Subject: Mobile robot for 200 mm wafer cassettes

Hello,

We equip semiconductor plants that still move their wafer cassettes by hand. We want to offer them a driverless vehicle with a six-axis arm and a gripper, which fetches cassettes from one tool and sets them down at the next. We expect to sell 40 a year.

The cassettes are open, with 25 slots for 200 mm wafers. Each is 222 mm wide, 215 mm deep and 204 mm high, and weighs about 2 kg full. It is lifted by two flanges near its top, 70 mm long and 3 mm thick, whose edges are 138 mm apart. Please allow for 4 kg under the gripper. The vehicle carries two cassettes on board. The wafers lie loose and must not slide out. A held cassette must stay held when power fails, and one set on board the wrong way round must be noticed.

Stations stand 900 mm above the floor. The middle of the cassette must reach 400 mm beyond the vehicle's widest side, and land within 1 mm of its taught place.

Aisles are 2 m wide, and the vehicle must be able to turn round in them. It may cover 1.4 by 1.05 m of floor. The raised floor allows 350 kg in all. It should travel at 1 m/s and run five hours between charges at an average of 450 W. Our chargers are 48 V.

It works in an ISO class 5 cleanroom, directly above open wafers, and is wiped down daily. People share the aisles, so ISO 3691-4 and ISO 10218-1 apply. The tools hand over by SEMI E84.

Please send us a proposal.

Regards,
Head of plant automation

The designer's answer:

## What a cassette 400 mm past the side asks of the arm

The cassette hangs level, so the wrist centre stands 107 + 175 + 204 = 486 mm above the station, or 1,386 mm above the floor. With the shoulder at 1,076 mm, the wrist is 310 mm above it. An upper arm of 445 mm and a forearm of 510 mm, offset by 112 mm, span 445 + √(510² + 112²) = 967 mm. That leaves √(967² − 310²) = 916 mm sideways. The vehicle's half-width is 473 mm, so the gripper's axis reaches 443 mm beyond it, and the cassette's middle, 7.5 mm off that axis, at least 435 mm.

The worst load case is taken as the arm stretched level with 4 kg in the gripper, stopping at 4 m/s². With a cassette the controller allows only 0.08 g, so the stopping torques below err on the safe side. Estimated link masses are 13.1 kg (upper arm), 6 (elbow), 6 (fork), 2.8 (wrist) and 3.8 (hand).

## Choices that shape the machine

| Question | Chosen | Rejected, at the brief's limits |
|---|---|---|
| Turning in 2 m | Two driven wheels midway, four castors | Steered axle: with a 1 m wheelbase and 45° lock it sweeps over 3 m |
| Shoulder motor | Across the turret, on a belt; covers end 160 mm from the middle | In line with the gear: 85 + 22 + 144 + 14 = 265 mm from the middle |
| Links | Forked, held on both sides | Side by side: 140 mm of offset tilts the shoulder by 36 × 9.81 × 0.14 = 49 N·m, and the loom must share the gear's 36 mm bore |
| Gripper | Two pivoted fingers on sealed ball bearings | Sliding jaws: greased rails above open wafers |
| Frame | Welded steel | Aluminium: takes about 40 kg off the 60 kg floor plate, where weight keeps the vehicle upright |

The forks cost extra bearings and cored castings. In return the loom gets a 112 mm bore through the shoulder's far stub axle.

## Six axes, each against its load

Each axis has a braked servo motor, a toothed belt and a hollow strain-wave gear with its own crossed-roller bearing.

| Axis | Needed, N·m | Rated / peak, N·m | Motor, gear |
|---|---|---|---|
| Waist | 16.4 kg·m² × 4.14 rad/s² = 68 | 115 / 200 | 400 W, 100:1 |
| Shoulder | (13.1×0.25 + 6×0.55 + 6×0.80 + 10.6×0.967) × 9.81 = 212 held; 280 stopping | 260 / 450 | 750 W, 120:1 |
| Elbow | (6×0.10 + 6×0.37 + 10.6×0.52) × 9.81 = 82 held; 113 stopping | 115 / 200 | 400 W, 100:1 |
| Roll, bend | (3.8×0.17 + 4×0.384) × 9.81 = 21 held, about 30 stopping, with the hand level | 26 / 56 | 100 W, 80:1 |
| Twist | 0.05 kg·m² × 73 rad/s² (420°/s in 0.1 s) = 4 | 8 / 23 | 50 W, 50:1 |

In the upper arm's shank the two 5 mm side walls alone, about 90 mm deep, have a section modulus of 2 × 5 × 90² / 6 = 13,500 mm³. At 280 N·m that gives 21 MPa; even doubled at a notch, it stays under the 60 MPa or so that A356-T6 bears in fatigue.

Urethane stops end the swings of waist, shoulder and elbow.

## Holding the cassette, and knowing that it sits

A gear motor turns an 18-tooth pinion on a 150-tooth sector, and through an idler a second sector. The rated 6 N·m presses each jaw with 3 / 0.059 = 51 N. Opening by 17° moves the lower lip of a jaw's slot, 64 mm below the pivot, by 64 × sin 17° = 19 mm; the flange stands 8 mm deep in it, so about 11 mm stay clear. The flanges hang only some 10 mm inside the pivots. A 4 kg load therefore tries to open each finger with 20 N × 0.01 m = 0.2 N·m, which the motor's brake holds.

On board, four acetal blocks per nest guide the cassette in by 30° ramps. The rear pair stands closer together, so a reversed cassette rides up and the sensor below does not see it seated.

## Staying upright, and stopping for people

The castors' contact line can lie 306 mm from the middle: 270 × 9.81 × 0.306 = 811 N·m restore the vehicle. The sprung wheels' preload takes an estimated 280 of that, and an emergency stop puts about 380 N·m on the line. Both estimates need a test.

Two low safety scanners on opposite corners look all round. Before the arm unfolds, the clear field must be 1.45 + 1.6 × 0.4 + 1.17 + 0.1 = 3.4 m round the waist. The vehicle starts and turns at no more than 0.08 g, and the cassettes' mouths face the arm, so that braking seats the wafers.

## Forty a year: materials and processes

| Pieces | Material | Process, and what it asks of the shape |
|---|---|---|
| Floor, shelf, top plate, toe guards | S235 | Laser-cut flat, welded into one frame with the posts |
| Posts | S235 tube | Sawn square, vented for welding |
| Base, turret, upper arm, elbow housing, fork, gripper housing | A356-T6 | Sand casting on cores: draft, round edges, stock on seats. Milled solid, the upper arm would start as a 65 kg block, with hollows no cutter reaches |
| Hood halves, joint covers | ABS | Vacuum forming: 3° draft on the skirts |
| Panels, motor plates, finger plates | 5052 | Laser, bends where needed |
| Stub axles, turret ring, wrist neck, roll housing | 6061 | Turning; a stub axle's journal, pilot and bore in one chucking |
| Wrist body, fingers, jaws, deck plates | 6061 | Milling |
| Roll shaft, pinion | C45 | Turning; the pinion hobbed |
| Tool flange, finger shafts | 303 | Turning, grinding |
| Sectors, idler | Brass | Hobbing |
| Sleeves, nest blocks, jaw pads | Acetal | Turning, milling |
| Caps, window reveals | PA12 | Powder sintering |
| Guards, side window | PC | Routing |

Bought parts are the gears, motors, belts, bearings, seals, wheel drives, castors, battery, converters, amplifiers, scanners, sensors and optical links for the E84 handover.

## A loom that only twists

No cable runs outside the arm except the gripper sensor's short lead. The loom crosses each joint on its axis, so its length stays the same; clips give each joint its own length to twist. Acetal sleeves keep it off the fast gear shafts. The gripper's cores cross the last axis by a slip ring. A blower draws air out of the hollow arm and through a ULPA filter, so that belt dust stays away from the wafers.

## Building it and getting back in

The frame is welded and wired first; holes in the top plate let a straight driver reach the screws below. The arm is built on the bench: at shoulder, elbow and bend the link slides between its cheeks, the gear enters from one side and the stub axle from the other. The arm, still without its gripper, is lowered onto two dowels and bolted from below. The hood is split lengthwise, so once the deck plates are off, each half slides away sideways without moving the arm. Belts are tensioned by sliding the motors in slots.

## Against the brief

| Target | Verdict |
|---|---|
| 400 mm beyond the side at 900 mm | Met: at least 435 mm |
| Within 1 mm | To be tested; the floor camera reads to 0.2 mm. Its heading error, over some 0.9 m of reach, and the arm's sag must be worked out first |
| 4 kg | Met on torque. Holding at full reach takes 212 N·m, above the shoulder gear's nominal 178 but under its permitted mean of 281, so it must stay a short part of the cycle |
| Two cassettes on board | Met: two nests 322 mm apart, for cassettes 222 mm wide |
| Wafers stay in | Provided for, except in a power cut: loose wafers slide on plastic from about 0.2 g, and the empty arm stops at 4 / 9.81 = 0.41 g. With a cassette the safety controller therefore holds it to 0.08 g and, to stop within the 0.3 s counted in the 3.4 m clear field, to 0.08 × 9.81 × 0.3 = 0.235 m/s, which makes transfers longer. To be tested before any wafer is carried, with a power cut too: there the brakes close on the moving arm. With no more than the waist's rated 115 N·m they already stop it at 115 / 16.4 × 0.967 = 6.8 m/s², or 0.69 g, and loose wafers slide by up to 0.235² / (2 × 0.2 × 9.81) = 0.014 m. They still lie in their slots, but can stand out of the cassette's mouth, and must be pushed back before the arm moves on. That falls short of the brief: the gripper needs a bar across the mouth, which isn't in the model yet |
| Held without power; reversed cassette noticed | Provided for; to be tested |
| 1.4 × 1.05 m | Met: 1.26 × 0.95 m over the scanners |
| Turn in 2 m | Vehicle sweeps 1.52 m; the folded arm's overhang is to be checked |
| 350 kg | Estimated at 270 kg; a count by pieces comes nearer 305. To be weighed |
| 1 m/s | Met: geared 19:1, the wheels turn at up to 13.2 rad/s. With 4 mm worn off the radius that still gives 13.2 × 0.076 = 1.003 m/s, and there the wheels must be renewed; new ones could do 1.06 m/s, and the controller holds them to 1. A 20:1 gear has 5% more torque, but its 12.57 rad/s × 0.08 m = 1.005 m/s falls short with the first wear |
| 5 h at 450 W, 48 V | Met with 60 Ah, even after a tenth of ageing: 2,880 × 0.9 / 450 = 5.8 h. A 50 Ah battery, about 5 kg lighter, would then give 4.8 h and miss. Five hours take 2,250 Wh, so ageing and the battery's reserve may together cost 22%; past that it must be renewed. The average draw is to be measured |
| ISO class 5, safety standards, E84 | To be tested and assessed |
| Wiped down daily | Not shown yet: some cleaners crack ABS and polycarbonate, so the buyer must name the agent, and we try it on both |

Weak spots that stay open:
- Nobody may stand within 3.4 m while the arm works, which closes the aisle, and the slow moves with a cassette keep it closed longer. People share it, so the buyer must tell us whether each transfer may do that.
- Top axis speeds need 4,000 to 5,400 rpm from motors rated at 3,000, so they are for short moves only.
- Leaning far back, the arm can reach the hood; only the safety controller's position limits prevent it. Their performance level must be shown, or the shoulder's buffers must end the swing sooner.
- A full-speed run into the waist stop bends its post, which is then renewed. The shoulder's bars are renewed too. Runs at full load and speed must show that both stop the arm.
- The upper arm's thick back wall is hard to feed in casting; it needs chills, and the first castings must be checked.

design.py (build123d, millimetres) builds the pieces and their assembly, and ends with product, the parts list, where each made piece names the folder of its shop programs. Its other words: bodies: what moves as one, the first standing still; joins: how the copies of a body hold; joints: a tree, each at 0 in the pose drawn; stops: copies that meet at the end of a range; couples: gears, screws, belts and cables; rolls: how it runs on the floor; cables: drawn only; order: each copy with the way it comes from, and how far; show: about six seconds of the product at work; along: threaded on before the wire is fixed; yearly: how many are made in a year; spec: the ratings, loads, sizes and flows of such a product; drives: what moves each axis; tools: tool points with their payload. Part 1 of 6:

FILE: design.py
"""Wafer cassette transport robot: a six-axis cleanroom arm with a cassette gripper, on its vehicle."""

import math
from collections import namedtuple
from functools import cache

from build123d import *


# ---- Skeleton. A link's frame has z along its joint toward the near cover, and y up.
DECK = 800  # above the floor
SHOULDER_RISE, UPPER_ARM, ELBOW_OFFSET, FOREARM, FLANGE_DROP = 276, 445, 112, 510, 107
YAW, LEAN, FOREARM_RISE, WRIST_TILT, TWIST = 41, 30, 6.5, 2, -48

# ---- Shop sizes
CUT = Mode.SUBTRACT
PITCH = {2: 0.4, 3: 0.5, 4: 0.7, 5: 0.8, 6: 1, 8: 1.25, 10: 1.5, 12: 1.75}
CLEAR = {2: 2.4, 3: 3.4, 4: 4.5, 5: 5.5, 6: 6.6, 8: 9, 10: 11, 12: 13.5}
COUNTERBORE = {2: 4.2, 3: 6.2, 4: 7.8, 5: 9.5, 6: 11}
DRILL_POINT, LEAD_IN = 140, 0.5
FIT, MILLED_FIT, DOWEL_PRESS, BEARING_PRESS, BOND_PLAY, SLEEVE_PLAY = 0.04, 0.18, 0.02, 0.03, 0.03, 0.15  # on the diameter
DOWEL_PLAY, JOURNAL_PRESS = 0.02, 0.02  # likewise; turned to h6 on that size, the journal is a bearing's k6 seat
STUB_PLAY, OUTPUT_ROOM = 0.3, 1  # likewise, where another face already centres the piece
FLOAT = 0.3  # along an axis, where another face already locates the piece
LARGEST_BORED = 100
DRAFT, POCKET_DRAFT, FORM_DRAFT = 1.1, 2, 3
STOCK, END_STOCK, CAST_WALL, CAST_ROUND = 2.5, 4, 5, 4
SKIRT, COVER_WALL, COVER_PLAY, LEDGE = 6, 2, 0.9, 10.5
FOAM, GASKET = 3, 2  # a cover's gasket, free and squeezed
RIM_INSET, SCREW_INSET, ROOM_INSET = COVER_WALL + COVER_PLAY, 7, 11
COVER_SCREW = (6, 2, 4, COVER_WALL + GASKET)  # head and shoulder, each across and high: the shoulder seats on the casting, and the cover bears only its gasket's push
RAMP = 30  # of the lead-ins that centre the cassette, from the way it comes
WITNESS = (2.5, 1)  # a drilled dot on each side of a joint

# ---- Drives: hollow-shaft strain-wave units, AC servo motors and HTD belts
Gear = namedtuple("Gear", "size flange thick flange_pcd flange_m flange_n output reach output_pcd output_m output_n spigot bore shaft seal seal_width grams")
Motor = namedtuple("Motor", "watts side case brake encoder shaft shaft_length pilot pcd m grams")
Belt = namedtuple("Belt", "pitch width back pitch_line tooth big small pulley set_m")
Bearing = namedtuple("Bearing", "name bore outside width grams")
Drive = namedtuple("Drive", "name gear ratio motor belt belt_length motor_z facing plate rated peak speed")
GEAR_32 = Gear(32, 142, 22, 132, 5, 12, 110, 28, 100, 5, 16, 85, 36, 45, 122, 7, 4000)
GEAR_25 = Gear(25, 110, 18, 102, 4, 12, 85, 22, 77, 4, 16, 60, 29, 38, 94, 5, 2000)
GEAR_17 = Gear(17, 80, 15, 74, 3, 12, 60, 18, 54, 3, 16, None, 19, 25, 68, 4, 800)
GEAR_14 = Gear(14, 70, 14, 64, 3, 4, 50, 16, 44, 3, 8, None, 14, 20, 58, 4, 550)
MOTOR_750 = Motor(750, 80, 75, 45, 24, 19, 35, 70, 90, 6, 2800)
MOTOR_400 = Motor(400, 60, 64, 40, 22, 14, 30, 50, 70, 5, 1700)
MOTOR_100 = Motor(100, 40, 50, 39, 20, 8, 25, 30, 46, 4, 700)
MOTOR_50 = Motor(50, 40, 38, 39, 20, 8, 25, 30, 46, 4, 600)
HTD_5 = Belt(5, 15, 1.7, 0.57, 2.1, 40, 30, 22, 4)
HTD_3 = Belt(3, 9, 1.2, 0.38, 1.2, 36, 24, 12, 3)
# Rated: the motor's torque at 3000 rpm through belt and gear, at 68% efficiency; shoulder and elbow stay under the mean torque that their gears allow, 281 and 140 N m.
# Peak: the gear's repeated peak; at the waist, its amplifier's limit.
WAIST = Drive("Waist", GEAR_32, 100, MOTOR_400, HTD_5, 300, 59, True, 5, 115, 200, 180)
SHOULDER = Drive("Shoulder", GEAR_32, 120, MOTOR_750, HTD_5, 460, 10, False, 5, 260, 450, 150)
ELBOW = Drive("Elbow", GEAR_25, 100, MOTOR_400, HTD_5, 425, 15, False, 5, 115, 200, 200)
ROLL = Drive("Roll", GEAR_17, 80, MOTOR_100, HTD_3, 156, 44, True, 4, 26, 56, 262)
BEND = Drive("Bend", GEAR_17, 80, MOTOR_100, HTD_3, 420, 6, False, 4, 26, 56, 262)
TOOL = Drive("Twist", GEAR_14, 50, MOTOR_50, HTD_3, 195, 40, True, 4, 8, 23, 420)
DRIVES = (WAIST, SHOULDER, ELBOW, ROLL, BEND, TOOL)
B6824, B6817 = Bearing("6824-2RS C3", 120, 150, 16, 520), Bearing("6817-2RS C3", 85, 110, 13, 260)
B6814, B6812 = Bearing("6814-2RS C3", 70, 90, 10, 135), Bearing("6812-2RS", 60, 78, 10, 105)
B6800 = Bearing("6800-2RS", 10, 19, 5, 5)
STUB_SCREWS, PILOT, TENSION, SOCKET = 4, 3, 3, 14
KEYS = {8: (3, 1.8), 14: (5, 3), 19: (6, 3.5)}  # JIS B 1301 square keys by the motor's shaft: size, and depth in the shaft
KEYS |= {20: (2, 1.2), 25: (2, 1.2), 38: (4, 2.5), 45: (4, 2.5)}  # and by the gear's hollow shaft, as its wall allows; the shoulder's 5.5 N m bear with 10 MPa
PULLEY_COLLAR, PULLEY_RING, SHAFT_END = 2, (0.6, 2.5, 1), 1.5  # a gear's pulley lies between a collar and a ring: the ring's depth in its groove, its width and its thickness
FLAT = 1  # on a gear's hollow shaft, for the pulley's set screw
PLUG = (10, 5.5)  # a motor has two, for power and for the encoder, slim enough to pass the sleeves
GEAR_SCREW = {3: 22, 4: 30, 5: 35}  # by thread: over two diameters stand in the aluminium

# ---- The three forked joints: inner face of a cheek, gear seat, cover rim, face of the link between, its web, stub flange, room round the cover
Fork = namedtuple("Fork", "drive bearing inner seat rim face web stub margin")
SHOULDER_FORK = Fork(SHOULDER, B6824, 73, 85, 107, 70, 10, 8, 8)
ELBOW_FORK = Fork(ELBOW, B6817, 55, 68, 107, 52, 8, 5, 8)
WRIST_FORK = Fork(BEND, B6812, 40, 49, 62, 38, 6, 5, 1.3)

# ---- Vehicle
MIDDLE, HOOD_LENGTH, HOOD_WIDTH, HOOD_DEPTH, HOOD_WALL = 300, 1116, 676, 150, 4
HOOD_CORNER, HOOD_EDGE = 40, 10
PLINTH_D, PLINTH_HEIGHT, PLINTH_EDGE, PLINTH_FOOT, PLINTH_HOLE = 420, 79, 12, 12, 270
WINDOW_X, WINDOW_Z, WINDOW = (-46, 128), 702, (34, 58, 4)
REVEAL, REVEAL_RIM = (3, 6), 5  # each window narrows by so much a side, over this depth behind the skirt
SCANNER_X, SCANNER_Z, SCANNER_PLATE, SCANNER = 274, 704, (76, 66, 3), (70, 60, 70)
SCANNER_SCREWS, SCANNER_LEAD, END_SCANNER_Y = [(x, y) for x in (-25, 25) for y in (-22, 22)], 10, 80
POST, POST_WALL, POST_X, MIDDLE_POST_X, FRAME_HALF = 40, 4, (-130, 730), 200, 322
FLOOR_Z, FLOOR_PLATE, SHELF_Z, SHELF, TOP_Z, TOP_PLATE = 130, (1140, 8), 420, (900, 5), 766, (920, 12)
FLOOR_HALF, TOE_GUARD, TOE_INSET, TOE_GAP = 425, (105, 3), 3, 45  # the guards end 25 above the floor, outside the castors' swing
LOW_SCANNER, LOW_SCANNER_PCD, LOW_SCANNER_EAR = (80, 95, 65), 60, 96  # across, high, and its scan plane under the floor plate
DRIVER_HOLE, CAMERA_HOLE, BOLT_HOLE = 16, 40, 22
PANEL, PANEL_BEND, PANEL_END, PANEL_SEAM, PANEL_FOOT, PANEL_TOP = 2, 5, -240, -131, 140, 660
PANEL_SCREW_Z, PANEL_SCREW_X = (180, 360, 440, 620), 10
WHEEL_LEAD_Y, SCANNER_LEADS, GROMMET_HOLE, GROMMET_BORE = 70, (-218, -302), 25, 19  # in the floor plate
WHEEL_D, WHEEL_WIDTH, TRACK, WHEEL_MOTOR = 160, 50, 480, (80, 170)
CASTOR_X, CASTOR_Y, CASTOR_D, CASTOR_TRAIL = (-178, 778), 336, 100, 30
DECK_PLATE, DECK_X, DECK_Y, WASHER = (300, 318, 21), 422, 161, 1
DECK_SCREWS = [(x, y) for x in (-80, 80) for y in (-130, 130)]
HOOD_SEAM, HOOD_SCREWS = 1, [(232, -26), (232, 26)]  # the gap between the hood's halves, and a screw on each side of it
SEAM_PLATE, SEAM_PLATE_Z, SEAM_SCREWS = (56, 90, 4), 722, [(x, y) for x in (-15, 15) for y in (-32, 32)]  # it joins the halves inside each end
HOOD_RESTS = [(x, y) for x in (-130, 740) for y in (-250, 250)]
LIMITER, LIMITER_HOLE, HOOD_SPACER_ACROSS = (8, 14), 9, 13  # sleeve and flange of the hood's washers: the screws clamp steel on steel
NEST_BLOCK, NEST_POST, NEST_GUIDE, NEST_SCREWS = (44, 50, 20), (12, 16, 33), 22, [(-11, -16), (11, -16)]
NEST_CORNER, NEST_RELIEF, NEST_LEAD_IN, NEST_PLAY = (12, 6.5), 6, 6, 0.5  # the notch that takes a corner of the cassette
NEST_SLIDE, NEST_SUNK = 6, 9  # the screws' slots let a block be set to the cassette
NEST_SENSOR, NEST_SENSOR_SUNK = (12, 38), 5  # it looks at the cassette's H-bar and is set to 12 mm, so a cassette that rides up is not taken as seated
GUARD, GUARD_CORNER, GUARD_STRIP, GUARD_SCREW = (202, 203, 5), 20, (168, 18, 3), 74
BUTTONS, KICK_Z, SERVICE_Z, SIGNAL_Z, POWER_Z, BUTTON_HOLE = [(800, -250), (800, 250)], 300, 378, 470, 560, 22.5
RELEASE_Y = 70  # of the two holes beside each lamp
ISOLATOR, LINK_EAR = (50, 45), 28
Unit = namedtuple("Unit", "length width height z places grams bought")
ON_FLOOR, ON_SHELF, EAR = FLOOR_Z + FLOOR_PLATE[1], SHELF_Z + SHELF[1], 16
ARM_CONNECTOR = "connector bar with eight keyed push-pull plugs 19 mm, 12 poles each, 500 V 16 A"
ARM_PLUG, ARM_PLUGS, ARM_PLUG_PITCH = (19, 45), 8, 20  # each passes the waist's sleeve, its belt and the motor plate
UNITS = {  # the vehicle's electrics
    "Battery": Unit(288, 420, 200, ON_FLOOR, [(560, 0)], 31000, "LiFePO4 battery 48 V 60 Ah with BMS, protection, thermistor, enable input and fused charging port"),
    "Blower": Unit(130, 130, 120, ON_FLOOR, [(0, -190)], 1400, "blower 24 V 30 W with ULPA filter"),
    "Floor camera": Unit(70, 70, 50, ON_FLOOR, [(130, 0)], 220, "floor code camera 24 V 6 W with its own light, position to 0.2 mm"),
    "Main fuse": Unit(80, 70, 50, ON_SHELF, [(675, -200)], 250, "covered fuse holder 58 V with 80 A fuse"),
    "Contactor": Unit(60, 70, 70, ON_SHELF, [(660, -74), (660, 44)], 430, "safety contactor 48 V 100 A, coil 24 V"),
    "Precharge relay": Unit(60, 60, 45, ON_SHELF, [(530, 215)], 180, "precharge relay 48 V with resistor 22 ohm 50 W, coil 24 V"),
    "Fuse block": Unit(80, 70, 50, ON_SHELF, [(660, 160)], 300, "fuse block 58 V with fuses 30 A, 30 A and 15 A, and a negative bar"),
    "Arm supply": Unit(130, 160, 65, ON_SHELF, [(510, -140)], 2600, "isolating bidirectional DC converter 48 V to 300 V 2500 W"),
    "Insulation monitor": Unit(70, 90, 70, ON_SHELF, [(200, -190)], 350, "insulation monitor 300 V DC with a 16 A fuse in each pole"),
    "Control supply": Unit(100, 120, 45, ON_SHELF, [(510, 70)], 800, "DC converter 48 V to 24 V 360 W with five fused outputs"),
    "Wheel amplifier": Unit(80, 70, 35, ON_SHELF, [(375, -200), (375, 200)], 400, "wheel drive 48 V 30 A, brake output 24 V, safe stop 1, safe speed and safe torque off"),
    "Safety controller": Unit(90, 110, 70, ON_SHELF, [(385, 0)], 500, "safety controller 24 V, two channels, safe outputs 2 A with delay, safe speed and position of the tool"),
    "Computer": Unit(110, 170, 60, ON_SHELF, [(215, 0)], 1800, "vehicle and arm computer 24 V 60 W with radio"),
    "Servo amplifier": Unit(40, 120, 130, ON_SHELF, [(-110 + 46 * i, 190) for i in range(6)], 900, "servo drive 300 V 750 W 17 A peak, brake output 24 V, safe stop 1, safe speed, safe position and safe torque off"),
    "Arm socket": Unit(170, 60, 40, ON_SHELF, [(0, 0)], 500, ARM_CONNECTOR),
    "Release supply": Unit(90, 130, 80, ON_SHELF, [(-95, -190)], 1700, "DC UPS 24 V 3 A with a 1.3 Ah lead battery of its own, fuse and second input"),
    "Brake relays": Unit(70, 120, 45, ON_SHELF, [(100, -190)], 280, "relay module 24 V, eight two-pole changeover relays 2 A"),
}
TOP_WINDOWS, TOP_WINDOW = [(422, -161), (422, 161), (655, -161), (655, 161)], (120, 220, 20)
SHELF_SLOTS, SHELF_SLOT, EXHAUST = [*UNITS["Blower"].places, (MIDDLE, -130), (MIDDLE, 130), (605, -200)], 50, 100
ARM_HOLE = (203, 121, 12.5, (6, 0))

# ---- Base
BASE_D, BASE_HEIGHT, BASE_ROOM, BASE_SEAT = 210, 68, 194, 54
BASE_BOLTS = [(x, y) for x in (-45, 45) for y in (-78, 78)]
BASE_DOWELS, BASE_DOWEL, BASE_DOWEL_DEPTH, BASE_SLOT = [(0, -95), (0, 95)], 8, 12, 10
WAIST_PLATE, WAIST_PLATE_SCREWS = (194, 112, 8, (6, 0)), [(x, y) for x in (-80, 80) for y in (-48, 48)]
HARNESS_HOLE, HARNESS_BRUSH, SUCTION, FITTING_HOLE, BASE_SEAL = 37, 24, (-50, 0), 12.5, (6, 10)
SIGHT_HOLES, SIGHT_HOLE = [(16, -36), (16, 36)], 20  # under the belt's two runs, to guide it on and to measure its tension
STOP_R, WAIST_BUFFER, DOG, DOG_WASHER = 118, (24, 12), 12, (13, 24, 2.5)  # the buffer across and high, and the thread of the dog that carries it
STOP_FOOT, STOP_FINGER, STOP_THICK, STOP_SCREW = (150, 22), (20, 13, 93), 20, 60  # the finger: across its root, across its tip, high
# ---- Turret ring
RING_D, RING_RIM, RING_HEIGHT, RING_FLOOR, RING_HUB, RING_CUP, RING_SPIGOT = 262, 24, 38, 10, 166, 150, 160
RING_SCREW_R, RING_SCREW_ANGLES, RING_DOWEL_ANGLE, RING_DOWEL = 116, (-25, -12.5, 12.5, 25, 155, 180, 205), 167.5, 8
RING_GRIP = 10  # over the heads of the ring's screws
Sleeve = namedtuple("Sleeve", "outside bore length collar thick screws")
WAIST_SLEEVE, ROLL_SLEEVE = Sleeve(33, 29, 88, 53, 3, [(-21.5, 0), (21.5, 0)]), Sleeve(18, 15, 72, 34, 3, [(-12.5, 0), (12.5, 0)])
TWIST_SLEEVE = Sleeve(13, 10, 55, 19.5, 3.8, [])  # the gripper shuts its collar in
ZERO_PIN, SHOULDER_MARK = 170, 150  # angles
# ---- Turret
TURRET_R, TURRET_FOOT, TURRET_FLOOR, TURRET_DISC, TURRET_SLOPE = 92, 190, 95, 14, 19
TURRET_LIP, TURRET_BOX, TURRET_ROOM = 6, 84, (-185.5, -99)  # half of the motor room, its floor and its roof
# Each lip between the cheeks is a urethane bar in the turret's blue, which ends the shoulder's swing. It lies in a rebate, flush with the wall.
SHOULDER_BUFFER, SHOULDER_BUFFER_X, SHOULDER_BUFFER_EDGE = (20, 144, 13), 81, 2
SHOULDER_BUFFER_SCREWS, SHOULDER_BUFFER_GRIP = [(0, -40), (0, 40)], 5  # the heads bear on bushes of the bar's steel back
REBATE_DEPTH, REBATE_PLAY, REBATE_WALL = 12, 1, 7
RED_PLATE, RED_Y = (108, 50, 3), -135
SHOULDER_COVER_R, SHOULDER_COVER_FOOT, SHOULDER_CROWN, SHOULDER_CROWN_R, SHOULDER_COVER_EDGE = 90, 189, 45, 170, 8
SHOULDER_BOSS, SHOULDER_BLEND = (160, 122, 59), 8  # root, face, height
SHOULDER_PLATE, SHOULDER_PLATE_SCREWS = (116, 80, 6), [(x, y) for x in (-50, 50) for y in (-22, 22)]
# ---- Upper arm
FOOT_R, SHANK_HALF, SHANK_ROUND, SHANK_TOP, FOOT_BLEND, HEAD_BLEND = 90, 62, 8, 310, 6, 12
SHANK_BACK, SHANK_BACK_LEAN, SHANK_FRONT, SHANK_FRONT_LEAN = -17, 5.7, 83, 7.3
SHANK_ANVIL = (9, 150, 180)  # the front wall where it meets the shoulder's buffer: so thick up to the first height, and run out at the second
HEAD_R, HEAD_SMALL_R, HEAD_LENGTH, CROTCH, SCOOP = 73.5, 52.5, 138, 65, (44, 62, 125)
ELBOW_COVER_R, ELBOW_COVER_HEIGHT, ELBOW_COVER_SLOPE, ELBOW_COVER_EDGE = 71, 37, 14, 17
ACCESS_Y, ACCESS_PLATE, ACCESS_HOLE, ACCESS_WALL = 200, (76, 162, 2), (54, 136, 8), 9
ACCESS_SCREWS = [(x, y) for x in (-32.5, 32.5) for y in (-74, 74)]
ACCESS_FIELD, ACCESS_FIELD_DEPTH = (20, 24, 2.5, (-10, -3)), 1  # a sunk field between the backup board's screws
HEAD_ROOM = (78, 112, 30, 73)
ELBOW_PLATE, ELBOW_PLATE_SCREWS = (66, 102, 5), [(39, 10), (39, -10), (-43, 10), (-43, -10)]
BACKUP_BOARD, BACKUP_SCREWS, SPACER = (46, 76, 1.6), [(x, y) for x in (-18, 18) for y in (-33, 33)], 10
BACKUP_PLUG, CELL_AT, CELL_PEGS = (0, 28), (0, -6), 17
CROTCH_BUFFER, ELBOW_BUFFER, BUFFER_SLOPE = -33, (14, 70, 6.5), 13  # a soft pad, which the elbow housing's lug meets after the bumper has begun to brake it
BUFFER_BACK, BUFFER_SCREWS = 2, [(0, -20), (0, 20)]
# One bumper on the tail and one in the front scoop end the elbow's swing. Each takes 55 J, the loaded forearm and the rotor at 200 degrees a second, before the castings meet.
BUMPER, BUMPER_BACK, BUMPER_LEVER, BUMPER_SCREWS = (20, 45, 25), 3, 92, [(0, -14), (0, 14)]
BUMPER_MEETS, BUMPER_SWING = 101, 6  # the elbow's angle at which the tail's bumper touches, and its swing from there until the castings meet
BUMPER_SUNK, BUMPER_ROOM, BUMPER_WALL, TAIL_BUMPER_Z = 6, 4, 9, -27.5  # the front one lies so deep in its scoop, and the tail's toward the far bearing
TAIL_NOTCH, BUMPER_ANVIL = (-22, 16), 11  # the notch that the tail's bumper stands in, each way from its middle; the tube's wall where the front one meets it
CHEEK_BEVEL = 8  # keeps the cast cheeks 5 off the cast tube
# ---- Elbow housing
TUBE_R, TUBE_NOSE_R, TUBE_START, SEAM, SEAM_GAP, LUG_R = 66, 64, -20, 234, 1.5, 61
ZERO_MARK = (6, 1.5, 0.6)  # the tick on each side of the seam
TAIL = [(TUBE_START, TUBE_R), (-42, 64), (-63, 57), (-85, 46)]  # x and radius, level along the top
TAIL_HOLE, TAIL_PCD, TAIL_CAP, LUG_TOP = 68, 80, 22, (-34, 50, 85)
HATCH, HATCH_AT, HATCH_FACE, HATCH_RIM = (128, 72, 2), (-112, ELBOW_OFFSET + 8), TUBE_R + 1, 10  # on the far side, over the roll belt and the forearm's plugs
HATCH_SCREWS = [(x, y) for x in (-54, 0, 54) for y in (-31, 31)]
FOREARM_SOCKET, FOREARM_SOCKET_AT, FOREARM_SOCKET_SCREWS = (68, 18, 10), (16, -16), [(-20, 0), (20, 0)]  # inside the hatch
FOREARM_PLUG, FOREARM_PLUGS, FOREARM_INLETS = (14, 24), (-22, -6, 10), (20, 25, 30)  # bend, twist and gripper, along the socket
ROLL_HOUSING_D, ROLL_HOUSING, ROLL_SEAT, ROLL_PILOT, ROLL_WEB = 120, 46, 184, 5, 12
RADIAL_X, RADIAL_ANGLES = 194, (-15, 15, 165, 195)
ROLL_FLANGE, ROLL_FLANGE_PCD, ROLL_FLANGE_SCREWS, ROLL_WEB_THICK, ROLL_ACCESS = (112, 7), 102, 6, 6, 8
ROLL_SPACERS, ROLL_SPACER, ROLL_PLATE, ROLL_THROAT = [(0, 49), (0, -49)], 35, (56, -16, 9, 24), (116, 14)  # the plate: radius, the two edges of its bar, half of its stem
TIE_R, TIE_ANGLE, TIE_ROD, TIE_THREAD, TIE_SEAT, TIE_POCKET, TIE_BOSS, TIE_WASHER = 50, 72, 270, 14, -66, 16, (26, 12), (6.4, 12, 1.6)  # two M6 rods draw the roll housing onto its shoulder
# ---- Fork, about the bend axis
FORK_R, FORK_ROOT, FORK_CROTCH, FORK_FLARE, FORK_COLLAR = 55.5, SEAM + SEAM_GAP - FOREARM, -113, 14, 32
FORK_COVER_R, FORK_COVER_START, FORK_COVER_HEIGHT, FORK_COVER_SLOPE, FORK_COVER_EDGE = 54, -259, 29, 8, 7
FORK_SCREW_X, TRIM_STRIP, TRIM_X = (-250, -190, -90, 0), (248, 50, 0.8), -105
FORK_ROOM, FORK_MOUTH, FORK_CABLE_WINDOW = (-256, 49, 48), 64, (96, 50, 10, (-187, 0))
BEND_PLATE, BEND_PLATE_SCREWS = (80, 56, 6), [(x, y) for x in (-31, 31) for y in (-18, 18)]
# ---- Wrist
WRIST_BACK, WRIST_FRONT, WRIST_TOP, WRIST_BOTTOM, WRIST_ROUND = -76, 46, 44, -78, 5
WRIST_CAP_BACK, WRIST_CAP_SLOPE, WRIST_CAP_WALL = 68, 8, 2
WRIST_POCKET, WRIST_BELT_ROOM, WRIST_CABLE_HOLE = (110.5, 50, 7.5), (46, 37, 45, 43, 5.5), 13
WRIST_VENTS, WRIST_VENT = [(-21.5, -9), (-21.5, 9)], 10  # through them the blower draws on the twist belt's room and on the gripper
SLIP_RING, SLIP_RING_FLANGE, SLIP_RING_PCD = (12.5, 20), (28, 2.5), 21
WRIST_CAP_SCREWS = [(x, z) for x in (-62, 31) for z in (-30.5, 30.5)]
WRIST_LID_SCREWS, WRIST_LID, WRIST_LID_PLAY = [(x, z) for x in (-68, -44) for z in (-28, 28)], (-20, 68, 3), 0.3  # the lid: its front, its width and its corners
NECK_D, NECK_LENGTH, TOOL_D, TOOL_DISC = 76, 18, 76, 7
TOOL_PILOT, TOOL_RECESS, TOOL_RECESS_DEPTH, TOOL_PCD, TOOL_DOWEL = 40, 20, 4, 31.5, 5  # ISO 9409-1-31.5-4-M5
# ---- Clips hold the loom under each far cover and in the wrist, so that each joint twists a length of its own
Clip = namedtuple("Clip", "floor bore post x y turn")
CLIPS = {
    "Shoulder": Clip(SHOULDER_FORK.seat + SHOULDER.motor_z + STOCK, 15, 19, 0, -90, 0),
    "Elbow": Clip(ELBOW_FORK.seat + ELBOW.motor_z + STOCK, 12, 20, -16.8, 378, -13),
    "Bend": Clip(WRIST_FORK.seat + BEND.motor_z + STOCK, 10, 10, -100, 1.3, 90),
    "Wrist": Clip(WRIST_BOTTOM + TOOL.motor_z, 10, 30, 0, 15, 0),
}
CLIP_WIDTH, CLIP_WALL, CLIP_TAB = 12, 2, 9
# ---- Gripper, from the tool flange's face
HAND_HALF, HAND_FRONT, HAND_REAR, HAND_BOTTOM, HAND_CORNER, HAND_EDGE = 91, -45, 70, -115, 12, 7
HAND_NECK, HAND_BLEND, HAND_SHOULDER, HAND_HIP, HAND_PLATE = 78, 6, (36, -16), -63, 8
HAND_WALL, HAND_ROOF, HAND_BORE, HAND_SPOT_FACE = 8, 12, 12.5, 44
HAND_SCREWS = [(x, y) for x in (-48, 48) for y in (HAND_FRONT + 4, HAND_REAR - 4)]
PIVOT, FINGER_SWING, FINGER_SHUT = (75, -102), 17, -2  # at 0 the pads clamp the cassette; open, the jaws pass its flanges by 11 mm a side
FINGER_HEAD, FINGER_ARM, FINGER_THICK, FINGER_LENGTH, FINGER_GAP, FINGER_BLEND = 32, 23, 25, 69, 1, 4
FINGER_COLLAR = 12.5  # bears on the inner ring
FINGER_PLATE, FINGER_PLATE_LENGTH, FINGER_SCREWS = 1.5, 51, [(x, y) for x in (-6, 6) for y in (-14, -43)]
JAW, JAW_GROOVE, JAW_GROOVE_X, JAW_SCREWS = (28, 20, 106), (17, 14, 84), 7, [(-7, 0), (7, 0)]
JAW_BEVEL = 2  # leads the jaw past a flange on the way down
PAD_SLOT, PAD_LEAD_IN, PAD_PLAY, PAD_SCREWS = (8, 3.3, 71), 6, 0.1, [(-25, 0), (25, 0)]
STOP_PIN, STOP_SLOT, STOP_SLOT_R, STOP_PIN_ANGLE = (5, 18), 6, 60, 38.5  # the pin in the drive sector's slot ends the swing both ways
MODULE, SECTOR_TEETH, PINION_TEETH, BACKLASH = 1, 150, 18, 0.1  # the pinion turns the left sector, and through an idler of its own size the right one
IDLER_HUB, IDLER_PIN, IDLER_HEAD, IDLER_PRESS = 13, (8, 7), (10.5, 2), 0.04  # the pin: its journal, and its tail in the bracket
DRIVE_TEETH, IDLE_TEETH, SECTOR_TURN = (-5, 6), (-4.5, 6.5), 18 * 360 / SECTOR_TEETH  # first and last; tooth 0 points up by 18 pitches
SECTOR_Y, SECTOR_THICK, SECTOR_HUB, CROSS_PIN = -35, 8, 18, 3
PINION_HUB, GRIP_MOTOR, GRIP_SHAFT, GRIP_PILOT, GRIP_PCD = (15, 7), (32, 62), (6, 24), 16, 25
BRACKET, BRACKET_Y, BRACKET_SCREWS = (50, 6), -17, 18
GRIP_BOARD, GRIP_BOARD_Y = (84, 52, 1.6), 25
GRIP_BOARD_SCREWS = [(x, y) for x in (-38, 38) for y in (-22, 22)]
GRIP_PLUGS = {"loom": (26, -17), "sensor": (10, -17), "motor": (1, 19), "encoder": (-16, 19)}
SENSOR_PLATE, SENSOR_Z, SENSOR = (66, 45, 4), -66, (42, 33, 24, 30)
SENSOR_PLATE_SCREWS, SENSOR_SCREWS = [(x, y) for x in (-26.5, 26.5) for y in (-17, 17)], [(-12, -6), (12, -6)]
LEAD_CAP, LEAD_CAP_AT, LEAD_CAP_PCD, LEAD_HOLE, BREATHER = (27, 9), (54, -50), 19, 10.5, (-28, -32, 2.5)
BREATHER_FILTER, LEAD_D, LEAD_SEAL, SOFT_PRESS = 5, 3, 4, 0.08  # a filter stands in the reamed breather and a grommet in the lead's hole, each so long
# ---- Cassette: 25 slots for 200 mm wafers
CASSETTE_TOP, CASSETTE_HEIGHT, CASSETTE_HALF, CASSETTE_FRONT, CASSETTE_REAR = -175, 204, 111, -115, 100
CASSETTE_FOOT, CASSETTE_FLANGE, H_BAR_Y = 68, (70, 3), -44  # half of the width over the rear feet; a flange that the jaws take; the bar across the foot
SLOTS, SLOT_PITCH, FIRST_SLOT, WAFER_D, WAFER_THICK, WAFER_SLOT, WAFER_Y, RIB = 25, 6.35, 25.4, 200, 0.725, 6, -14, 2.4


# ---- Points and places
def tan(angle):
    return math.tan(math.radians(angle))


def polar(r, angle):
    return r * math.cos(math.radians(angle)), r * math.sin(math.radians(angle))


def spigot(d):
    """A turned diameter that slides into a seat of this size."""
    return d - (FIT if d <= LARGEST_BORED else MILLED_FIT)


def gear_seat(d):
    """For a bought gear's h7 pilot; a seat that is milled needs more room than a bored one."""
    return d + (MILLED_FIT - FIT) * (d > LARGEST_BORED)


def bearing_seat(bearing):
    """A bored seat holds its ring by a press; one too large to bore is milled to a gauge, and the ring is bonded in."""
    return bearing.outside + (BOND_PLAY if bearing.outside > LARGEST_BORED else -BEARING_PRESS)


def bolt_circle(pcd, count, start=None):
    first = 180 / count if start is None else start
    return [polar(pcd / 2, first + 360 * i / count) for i in range(count)]


def on(frame, points, z=0):
    """Places on a face, with z pointing out of it."""
    return [frame * Pos(x, y, z) for x, y in points]


HERE, FLIP, FAR = Location(), Rot(180, 0, 0), Rot(0, 180, 0)
FRONT, BACK, LEFT, RIGHT = Rot(90, 0, 0), Rot(0, 0, 180) * Rot(90, 0, 0), Rot(0, 0, -90) * Rot(90, 0, 0), Rot(0, 0, 90) * Rot(90, 0, 0)
UP, DOWN = Rot(-90, 0, 0), Rot(90, 0, 0)  # in a link's frame


# ---- Outlines
def circle(d, at=(0, 0)):
    with BuildSketch() as outline:
        with Locations(at):
            Circle(d / 2)
    return outline.sketch


def oblong(width, height, r=0, at=(0, 0)):
    with BuildSketch() as outline:
        with Locations(at):
            if 2 * r >= min(width, height):
                SlotOverall(max(width, height), min(width, height), rotation=90 * (height > width))
            else:
                RectangleRounded(width, height, r) if r else Rectangle(width, height)
    return outline.sketch


def polygon(points):
    """Corners are (x, y) or (x, y, radius)."""
    corners = [p[:2] for p in points]
    if sum(a[0] * b[1] - b[0] * a[1] for a, b in zip(corners, corners[1:] + corners[:1])) < 0:
        corners.reverse()
    with BuildSketch() as outline:
        Polygon(*corners, align=None)
        for x, y, r in (p for p in points if len(p) == 3):
            fillet(outline.vertices().sort_by_distance((x, y, 0))[0], r)
    return outline.sketch


def teardrop(big, small, length):
    """Two circles and their tangents; the small one lies toward -y."""
    angle = math.degrees(math.asin((big - small) / length))
    (x0, y0), (x1, y1) = polar(big, -angle), polar(small, -angle)
    with BuildSketch() as outline:
        with BuildLine():
            ThreePointArc((x0, y0), (0, big), (-x0, y0))
            Line((-x0, y0), (-x1, y1 - length))
            ThreePointArc((-x1, y1 - length), (0, -length - small), (x1, y1 - length))
            Line((x1, y1 - length), (x0, y0))
        make_face()
    return outline.sketch


def arch(r, foot, corner):
    """Round about the origin, and straight down to a foot with round corners."""
    with BuildSketch() as outline:
        with BuildLine():
            ThreePointArc((r, 0), (0, r), (-r, 0))
            Polyline((-r, 0), (-r, -foot), (r, -foot), (r, 0))
        make_face()
        if corner:
            fillet(outline.vertices().group_by(Axis.Y)[0], corner)
    return outline.sketch


def chamfered(profile):
    """A lathe profile (r, z), in which corners given as (r, z, chamfer) are broken."""
    points = []
    for before, corner, after in zip(profile[-1:] + profile[:-1], profile, profile[1:] + profile[:1]):
        for other in (before, after) if len(corner) == 3 else ():
            share = corner[2] / math.dist(corner[:2], other[:2])
            points.append(tuple(a + (b - a) * share for a, b in zip(corner[:2], other[:2])))
        points += [corner] * (len(corner) == 2)
    return points


def gear_outline(teeth, first, count):
    """A row of involute teeth from number first on; tooth 0 points along x."""
    pitch_r = MODULE * teeth / 2
    base_r, root_r, tip_r = polar(pitch_r, 20)[0], pitch_r - 1.25 * MODULE, pitch_r + MODULE

    def half(r):
        roll = math.degrees(math.acos(min(base_r / r, 1)))
        return math.degrees((math.pi * MODULE - 2 * BACKLASH) / (4 * pitch_r) + tan(20) - tan(roll)) - 20 + roll

    radii = [root_r + (tip_r - root_r) * k / 4 for k in range(5)]
    return [polar(r, 360 * (first + i) / teeth + side * half(r)) for i in range(count) for side in (-1, 1) for r in radii[::-side]]


# ---- Features; each works on the part that is being built
def prism(outline, z0, z1, mode=Mode.ADD, draft=0, frame=HERE):
    frame = frame * Pos(0, 0, z0)
    if z1 < z0:
        frame, outline = frame * FLIP, Sketch([-face for face in (FLIP * outline).faces()])
    return extrude(frame * outline, abs(z1 - z0), taper=draft, mode=mode)


def disc(d, z0, z1, mode=Mode.ADD, at=(0, 0), frame=HERE):
    return prism(circle(d, at), min(z0, z1), max(z0, z1), mode, frame=frame)


def turned(profile, mode=Mode.ADD, frame=HERE):
    return revolve(frame * FRONT * polygon(chamfered(profile)), Axis(frame.position, frame.z_axis.direction), mode=mode)


def sink(places, profile):
    """Cuts one round shape at each place."""
    with BuildPart() as cutter:
        turned([(0, profile[0][1]), *profile, (0, profile[-1][1])] if profile[-1][0] else [(0, profile[0][1]), *profile])
    add([place * cutter.part for place in places], mode=CUT)


def drill(places, d, depth, blind=False, point=DRILL_POINT):
    sink(places, [(d / 2, 0), (d / 2, -depth)] + [(0, -depth - d / 2 / tan(point / 2))] * blind)


def tap(places, m, depth):
    """A blind thread, drilled three pitches deeper."""
    core, deep = round(m - PITCH[m], 1) / 2, depth + 3 * PITCH[m]
    sink(places, [(m / 2, 0), (m / 2, -depth), (core, -depth), (core, -deep), (0, -deep - core / tan(DRILL_POINT / 2))])


def counterbore(places, m, sunk, depth):
    sink(places, [(COUNTERBORE[m] / 2, 0), (COUNTERBORE[m] / 2, -sunk), (CLEAR[m] / 2, -sunk), (CLEAR[m] / 2, -depth)])


def countersink(places, m, depth):
    """For ISO 10642."""
    head, hole = 1.12 * m, CLEAR[m] / 2
    sink(places, [(head + 0.5, 0.5), (hole, hole - head), (hole, -depth)])


def seat(frame, d, top, bottom, stock=0):
    """A bore with a lead-in, through the stock that stands over its mouth."""
    mouth = [(d / 2 + LEAD_IN, top + stock)] * bool(stock)
    sink([frame], [*mouth, (d / 2 + LEAD_IN, top), (d / 2, top - LEAD_IN), (d / 2, bottom)])


def witness(place):
    d, depth = WITNESS
    drill([place * Pos(0, 0, 1)], d, depth + 1, blind=True, point=118)


def slots(points, m, thick):
    for point in points:
        prism(oblong(CLEAR[m] + TENSION, CLEAR[m], CLEAR[m], point), 0, thick, CUT)


def drafted(outline, half, edge=0):
    """A cast block that tapers from the parting both ways."""
    with BuildPart() as block:
        prism(outline, 0, half, draft=DRAFT)
        if edge:
            fillet(block.edges().group_by(Axis.Z)[-1], edge)
        mirror(about=Plane.XY)
    add(block.part)


def cavity(outline, z0, z1):
    """A part of a core, with round edges."""
    with BuildPart() as room:
        prism(outline, z0, z1)
        fillet(room.edges().filter_by(Plane.XY), CAST_ROUND - 1)
    add(room.part)


def draft_ends(x0, x1):
    """Gives draft to the two ends of a casting that lies along x."""
    with BuildPart() as bounds:
        drafted(oblong(x1 - x0, 1000, 0, ((x0 + x1) / 2, 0)), 100)
    add(bounds.part, mode=Mode.INTERSECT)


def recess(outline, top, floor, frames):
    """A cast pocket with draft and a filleted floor."""
    with BuildPart() as pocket:
        prism(outline, top, floor, draft=POCKET_DRAFT)
        fillet(pocket.edges().group_by(Axis.Z)[0], CAST_ROUND - 1)
    add([frame * pocket.part for frame in frames], mode=CUT)


def plate(outline, thick, holes=()):
    """A flat blank with through holes, given as (points, diameter)."""
    with BuildPart() as blank:
        prism(outline, 0, thick)
        for points, d in holes:
            drill(on(HERE, points, thick), d, thick)
    return blank.part


# ---- Belt drives
def pitch_radius(belt, teeth):
    return belt.pitch * teeth / (2 * math.pi)


def centres(drive):
    """The distance between the pulleys that the stock belt gives."""
    big, small = pitch_radius(drive.belt, drive.belt.big), pitch_radius(drive.belt, drive.belt.small)
    free = drive.belt_length - math.pi * (big + small)
    return round((free + math.sqrt(free**2 - 8 * (big - small) ** 2)) / 4, 1)


def pulley_z(drive):
    return drive.gear.thick + drive.gear.flange_m + 1


def motor_place(drive):
    """In the gear's frame: z = 0 is its seat, +z its input side, and the motor lies toward +x."""
    return Pos(centres(drive), 0, drive.motor_z) * (FLIP if drive.facing else HERE)


def flange_holes(gear):
    return bolt_circle(gear.flange_pcd, gear.flange_n)


def stub_holes(gear):
    return bolt_circle(gear.flange_pcd, STUB_SCREWS)


def output_holes(gear):
    return bolt_circle(gear.output_pcd, gear.output_n)


def motor_holes(motor):
    return bolt_circle(motor.pcd, 4)


def web_z(fork):
    """The face inside a link on which the output screws bear."""
    return fork.seat - fork.drive.gear.reach - fork.web


def pad_z(fork):
    return fork.seat + fork.drive.motor_z


def clip_foot(name):
    """Where the clip's post stands: on the floor of the far cheek's pocket, or on the wrist's shelf."""
    clip = CLIPS[name]
    return Pos(clip.x, clip.y, clip.floor) * Rot(0, 0, clip.turn) * Pos(clip.bore / 2 + CLIP_TAB, 0)


# ---- Frames, as posed
BASE_AT = Pos(0, 0, TOP_Z)
RING_Z = TOP_Z + BASE_SEAT + GEAR_32.reach
RING_AT = Rot(0, 0, YAW) * Pos(0, 0, RING_Z)
TURRET_AT = Rot(0, 0, YAW) * Pos(0, 0, DECK + SHOULDER_RISE) * FRONT
UPPER_AT = TURRET_AT * Rot(0, 0, LEAN)
HEAD = Pos(0, UPPER_ARM, 0)
ELBOW_AT = UPPER_AT * HEAD * Rot(0, 0, FOREARM_RISE - LEAN)
TUBE = Pos(0, ELBOW_OFFSET, 0) * Rot(0, 90, 0) * Rot(0, 0, 90)  # z along the forearm, x up
FORK_AT = ELBOW_AT * Pos(FOREARM, ELBOW_OFFSET, 0)
ROOT = Pos(FORK_ROOT, 0, 0) * Rot(0, 90, 0) * Rot(0, 0, 90) * FLIP  # the fork's rear face
WRIST_AT = FORK_AT * Rot(0, 0, -FOREARM_RISE - WRIST_TILT)
HAND_AT = WRIST_AT * UP * Pos(0, 0, -FLANGE_DROP) * Rot(0, 0, TWIST)
SEATS = {  # each gear's frame in the link that carries it
    "Waist": Pos(0, 0, BASE_SEAT) * FLIP,
    "Shoulder": Pos(0, 0, SHOULDER_FORK.seat) * Rot(0, 0, -90),
    "Elbow": HEAD * Pos(0, 0, ELBOW_FORK.seat) * Rot(0, 0, -90),
    "Roll": TUBE * Pos(0, 0, ROLL_SEAT) * FLIP,
    "Bend": Pos(0, 0, WRIST_FORK.seat) * Rot(0, 0, 180),
    "Twist": UP * Pos(0, 0, WRIST_BOTTOM) * Rot(0, 0, 180),
}
GEAR_AT = {d.name: link * SEATS[d.name] for d, link in zip(DRIVES, (BASE_AT, TURRET_AT, UPPER_AT, ELBOW_AT, FORK_AT, WRIST_AT))}
OUTPUT_AT = {
    "Waist": Rot(0, 0, YAW) * GEAR_AT["Waist"],
    "Shoulder": UPPER_AT * Pos(0, 0, SHOULDER_FORK.seat),
    "Elbow": ELBOW_AT * Pos(0, 0, ELBOW_FORK.seat),
    "Roll": GEAR_AT["Roll"],
    "Bend": WRIST_AT * Pos(0, 0, WRIST_FORK.seat),
    "Twist": HAND_AT * Pos(0, 0, FLANGE_DROP + WRIST_BOTTOM),
}
MOTOR_AT = {d.name: GEAR_AT[d.name] * motor_place(d) for d in DRIVES}
SHOULDER_SIDES, ELBOW_SIDES, FORK_SIDES = (HERE, FAR), (HEAD, HEAD * FAR), (HERE, FLIP)
TURRET_BOTTOM = Pos(0, -TURRET_FOOT, 0) * DOWN
TURRET_BACK = Pos(-TURRET_R + STOCK, RED_Y, 0) * Rot(0, -90, 0)
REBATES = [side * Pos(SHOULDER_BUFFER_X, -TURRET_FLOOR - REBATE_DEPTH, 0) * UP for side in SHOULDER_SIDES]

ACCESS = Pos(SHANK_BACK - ACCESS_Y * tan(SHANK_BACK_LEAN), ACCESS_Y, 0) * Rot(0, 0, SHANK_BACK_LEAN) * Rot(0, -90, 0) * Pos(0, 0, -STOCK)
BUFFER_SEAT = Pos(CROTCH_BUFFER, UPPER_ARM - CROTCH, 0) * UP
SCOOP_LEAN = math.degrees(math.atan((SCOOP[1] - SCOOP[0]) / (SCOOP[2] - CROTCH)))
SCOOP_OFF = polar(SCOOP[0], SCOOP_LEAN)[0] - polar(CROTCH, SCOOP_LEAN)[1]  # of a scoop's face from the elbow's axis
FRONT_BUMPER = HEAD * Rot(0, 0, SCOOP_LEAN) * Pos(SCOOP_OFF - BUMPER_SUNK, -BUMPER_LEVER, 0) * Rot(0, 0, -90) * UP
TAIL_STOP = Rot(0, 0, -BUMPER_MEETS - SCOOP_LEAN) * Pos(-SCOOP_OFF - BUMPER[2], -BUMPER_LEVER, 0) * Rot(0, 0, -90)
TAIL_BUMPER = TAIL_STOP * Pos(0, 0, TAIL_BUMPER_Z) * UP
HATCH_SEAT = FAR * Pos(*HATCH_AT, HATCH_FACE)
TAIL_FACE = Pos(TAIL[-1][0], ELBOW_OFFSET + TUBE_R - TAIL[-1][1], 0) * Rot(0, -90, 0)
WRIST_ROOF, WRIST_FLOOR = Pos(0, WRIST_TOP, 0) * UP, Pos(0, WRIST_BOTTOM, 0) * DOWN
HAND_FACE, HAND_BACK, HAND_FLOOR = Pos(0, HAND_FRONT, 0) * FRONT, Pos(0, HAND_REAR, 0) * BACK, Pos(0, 0, HAND_BOTTOM)
PIVOTS = [(-PIVOT[0], PIVOT[1]), PIVOT]
PINION_CENTRES, IDLER_CENTRES = MODULE * (SECTOR_TEETH + PINION_TEETH) / 2, MODULE * PINION_TEETH
PINION_ANGLE = math.degrees(math.acos((PIVOT[0] - IDLER_CENTRES / 2) / PINION_CENTRES))
PINION = Pos(*PIVOTS[0]) * Pos(*polar(PINION_CENTRES, PINION_ANGLE))
RING_SCREWS = [polar(RING_SCREW_R, a) for a in RING_SCREW_ANGLES]
RING_PIN = polar(RING_SCREW_R, RING_DOWEL_ANGLE)
TIE_RODS = [polar(TIE_R, side * TIE_ANGLE) for side in (-1, 1)]
STOP_PIN_AT = Pos(*PIVOTS[0]) * Pos(*polar(STOP_SLOT_R, STOP_PIN_ANGLE))


def on_rim(r, z, angle=0, draft=0):
    return Rot(0, 0, angle) * Pos(r - abs(z) * tan(draft), 0, z) * Rot(0, 90, 0)


# The dots face each other with the arm along the vehicle, the upper arm upright, the forearm level and the hand hanging; they give the encoders their turn counts again.
MARKS = {
    "Hood": Pos(*polar(PLINTH_HOLE / 2 + 6, ZERO_PIN), PLINTH_HEIGHT),
    "Turret": on_rim(TURRET_R, SHOULDER_FORK.inner + 4, SHOULDER_MARK, DRAFT),
    "Foot": on_rim(FOOT_R + 1, SHOULDER_FORK.face - 4, SHOULDER_MARK, DRAFT),
    "Head": HEAD * on_rim(HEAD_R, -ELBOW_FORK.inner - CHEEK_BEVEL - 2, draft=DRAFT),
    "Lug": on_rim(LUG_R + 1, 6 - ELBOW_FORK.face, draft=DRAFT),
    "Fork": on_rim(FORK_R, -WRIST_FORK.inner - 3, draft=DRAFT),
    "Wrist": on_rim(WRIST_FRONT, WRIST_ROUND + 2 - WRIST_FORK.face),
    "Neck": on_rim(NECK_D / 2, 3 - NECK_LENGTH, 180),
    "Tool": on_rim(TOOL_D / 2, PILOT + TOOL_DISC / 2),
}


# ---- Vehicle
POST_Y = FRAME_HALF - POST / 2
POST_LENGTH = TOP_Z - TOP_PLATE[1] - ON_FLOOR
DECKS = [Pos(DECK_X, side * DECK_Y, 0) for side in (-1, 1)]
NEST_MIDDLE = (-CASSETTE_FRONT - CASSETTE_REAR) / 2  # a seated cassette's origin, along the deck plate
UNDER_H_BAR = Pos(NEST_MIDDLE + H_BAR_Y, 0)
CASTORS = [(x, y) for x in CASTOR_X for y in (-CASTOR_Y, CASTOR_Y)]
WHEELS = [Pos(MIDDLE, -TRACK / 2, WHEEL_D / 2) * FRONT, Pos(MIDDLE, TRACK / 2, WHEEL_D / 2) * BACK]
WHEEL_FOOT = [(x, z) for x in (-45, 45) for z in (-60, -120)]
WHEEL_SCREWS = [(MIDDLE + x, side * (TRACK / 2 + z)) for side in (-1, 1) for x, z in WHEEL_FOOT]
LINK_Y = -FRAME_HALF + 15
LINK_SCREWS = [(x + dx, LINK_Y) for x in WINDOW_X for dx in (-LINK_EAR, LINK_EAR)]
SPACERS = [tuple((deck * Pos(*p)).position)[:2] for deck in DECKS for p in DECK_SCREWS] + HOOD_SCREWS + HOOD_RESTS
NEST_X = (CASSETTE_REAR - CASSETTE_FRONT) / 2 + NEST_PLAY + NEST_CORNER[0]
NEST_FRONT_Y, NEST_REAR_Y = (half + NEST_PLAY + NEST_CORNER[1] for half in (CASSETTE_HALF, CASSETTE_FOOT))
# The rear pair stands closer, so that a cassette set in the wrong way round rides up on it
NEST_BLOCKS, NEST_GUIDES = ([Pos(-NEST_X, -hand * NEST_FRONT_Y), Pos(NEST_X, hand * NEST_REAR_Y) * Rot(0, 0, 180)] for hand in (1, -1))
GUARD_FACES = [Rot(0, 0, a) * Pos(0, -DECK_PLATE[1] / 2, DECK_PLATE[2] / 2) * FRONT for a in (0, 180)]
GUARD_SCREWS = [(-GUARD_SCREW, 0), (GUARD_SCREW, 0)]
SKIRT_LEAN = Rot(-FORM_DRAFT, 0, 0)
WINDOW_FACE = Pos(0, -HOOD_WIDTH / 2, WINDOW_Z - DECK) * FRONT
HOOD_ENDS = ((MIDDLE - HOOD_LENGTH / 2, LEFT), (MIDDLE + HOOD_LENGTH / 2, RIGHT))


def on_skirt(x, y, z, side):
    """A place on the hood's leaning skirt, over this point of its lower edge."""
    return Pos(x, y, z) * side * Pos(0, 0, (DECK - HOOD_DEPTH - z) * tan(FORM_DRAFT)) * SKIRT_LEAN


SCANNERS = [on_skirt(x, y, SCANNER_Z, side) for hand, flank, (end, face) in zip((-1, 1), (FRONT, BACK), HOOD_ENDS)
            for x, y, side in ((SCANNER_X, hand * HOOD_WIDTH / 2, flank), (end, hand * END_SCANNER_Y, face))]  # two on each half
SEAM_FACES = [on_skirt(end, 0, SEAM_PLATE_Z, face) for end, face in HOOD_ENDS]
REVEALS = [on_skirt(x, -HOOD_WIDTH / 2, WINDOW_Z, FRONT) * Pos(0, 0, -HOOD_WALL) * FLIP for x in WINDOW_X]
ENDS = [HERE, Pos(2 * MIDDLE, 0, 0) * Rot(0, 0, 180)]
SIDE_PANEL = (2 * (MIDDLE - PANEL_SEAM) - 2, (PANEL_TOP - PANEL_FOOT) / 2 - 1)
SIDE_PANELS = [Pos(MIDDLE, y, (PANEL_SCREW_Z[i] + PANEL_SCREW_Z[i + 1]) / 2) * side for y, side, i in ((-FRAME_HALF, FRONT, 0), (FRAME_HALF, BACK, 0), (FRAME_HALF, BACK, 2), (-FRAME_HALF, FRONT, 2))]
SIDE_PANEL_SCREWS = [(sx * (MIDDLE - POST_X[0] - PANEL_SCREW_X), sy * (PANEL_SCREW_Z[1] - PANEL_SCREW_Z[0]) / 2) for sx in (-1, 1) for sy in (-1, 1)]
END_PANEL_SCREWS = [Pos(POST_X[0] - PANEL_SCREW_X, s * (FRAME_HALF + PANEL), z) * side for s, side in ((-1, FRONT), (1, BACK)) for z in PANEL_SCREW_Z[::3]]
KICK, SERVICE, SIGNAL, POWER = (Pos(PANEL_END, 0, z) * LEFT for z in (KICK_Z, SERVICE_Z, SIGNAL_Z, POWER_Z))  # key switch and reset button at one end, charging socket and isolator at the other
SELECT, RELEASE = (SIGNAL * Pos(side * RELEASE_Y, 0) for side in (-1, 1))  # brake selector and release button at one end, sockets for the pendant and for 24 V at the other
FLOOR_END = MIDDLE - FLOOR_PLATE[0] / 2
LOW_SCANNERS = [end * Pos(FLOOR_END, -FLOOR_HALF) for end in ENDS]  # on two opposite corners, so that each looks along two sides
GROMMETS = [tuple((end * Pos(*point)).position)[:2] for point in ((MIDDLE, -WHEEL_LEAD_Y), SCANNER_LEADS) for end in ENDS]
TOE_IN = TOE_INSET + TOE_GUARD[1]
SIDE_TOE, END_TOE = FLOOR_PLATE[0] - TOE_GAP - TOE_INSET, 2 * FLOOR_HALF - TOE_GAP - TOE_IN
STOP_SCREWS = [(-STOP_R, side * STOP_SCREW) for side in (-1, 1)]


def ears(unit):
    return [(x, y + side * (unit.width + EAR) / 2) for x, y in unit.places for side in (-1, 1)]


def unit_holes(z):
    return [point for unit in UNITS.values() if unit.z == z for point in ears(unit)]


def make_floor_plate():
    length, thick = FLOOR_PLATE
    with BuildPart() as floor:
        prism(oblong(length, 2 * FLOOR_HALF, 8, (MIDDLE, 0)), 0, thick)
        for corner in LOW_SCANNERS:
            disc(LOW_SCANNER_EAR, 0, thick, frame=corner)
            drill(on(corner, bolt_circle(LOW_SCANNER_PCD, 4), thick), CLEAR[5], thick)
        for points, d in ((CASTORS, CLEAR[12]), (WHEEL_SCREWS, CLEAR[8]), (unit_holes(ON_FLOOR), 5), (UNITS["Blower"].places, EXHAUST), (UNITS["Floor camera"].places, CAMERA_HOLE),
                          (GROMMETS, GROMMET_HOLE), (BASE_BOLTS, BOLT_HOLE)):
            drill(on(HERE, points, thick), d, thick)
        for side in (-1, 1):
            prism(oblong(WHEEL_D - 10, WHEEL_WIDTH + 12, 8, (MIDDLE, side * TRACK / 2)), 0, thick, CUT)
    return floor.part


def make_side_toe_guard():
    return plate(oblong(SIDE_TOE, TOE_GUARD[0]), TOE_GUARD[1])


def make_end_toe_guard():
    return plate(oblong(END_TOE, TOE_GUARD[0]), TOE_GUARD[1])


def make_shelf():
    """A straight driver passes it to the screws below, and to the arm's bolts above."""
    return plate(oblong(SHELF[0], 2 * (FRAME_HALF - POST), 0, (MIDDLE, 0)), SHELF[1],
                 [(unit_holes(ON_SHELF), 5), (SHELF_SLOTS, SHELF_SLOT), (WHEEL_SCREWS + unit_holes(ON_FLOOR), DRIVER_HOLE), (BASE_BOLTS, BOLT_HOLE)])


def make_top_plate():
    """A hole or window lies over every screw of the shelf and the floor."""
    length, thick = TOP_PLATE
    with BuildPart() as top:
        add(plate(oblong(length, 2 * FRAME_HALF, 8, (MIDDLE, 0)), thick, [(BASE_BOLTS, CLEAR[12]), (BASE_DOWELS, BASE_DOWEL - DOWEL_PRESS), (SPACERS, 5), (LINK_SCREWS, 4), (STOP_SCREWS, 10)]))
        drill(on(HERE, WHEEL_SCREWS + unit_holes(ON_FLOOR) + unit_holes(ON_SHELF), thick), DRIVER_HOLE, thick)
        prism(oblong(*ARM_HOLE), 0, thick, CUT)
        for point in TOP_WINDOWS:
            prism(oblong(*TOP_WINDOW, point), 0, thick, CUT)
    return top.part


def make_middle_post():
    with BuildPart() as post:
        prism(oblong(POST, POST, 2 * POST_WALL), 0, POST_LENGTH)
        prism(oblong(POST - 2 * POST_WALL, POST - 2 * POST_WALL, POST_WALL), 0, POST_LENGTH, CUT)
        drill(on(Pos(0, POST / 2, POST_LENGTH / 2) * BACK, [(0, 100)]), 6.6, POST_WALL)  # weld vent
    return post.part


def make_corner_post():
    with BuildPart() as post:
        add(make_middle_post())
        drill(on(FRONT, [(x, z - ON_FLOOR) for x in (-PANEL_SCREW_X, PANEL_SCREW_X) for z in PANEL_SCREW_Z], POST / 2), 4, POST_WALL)
    return post.part
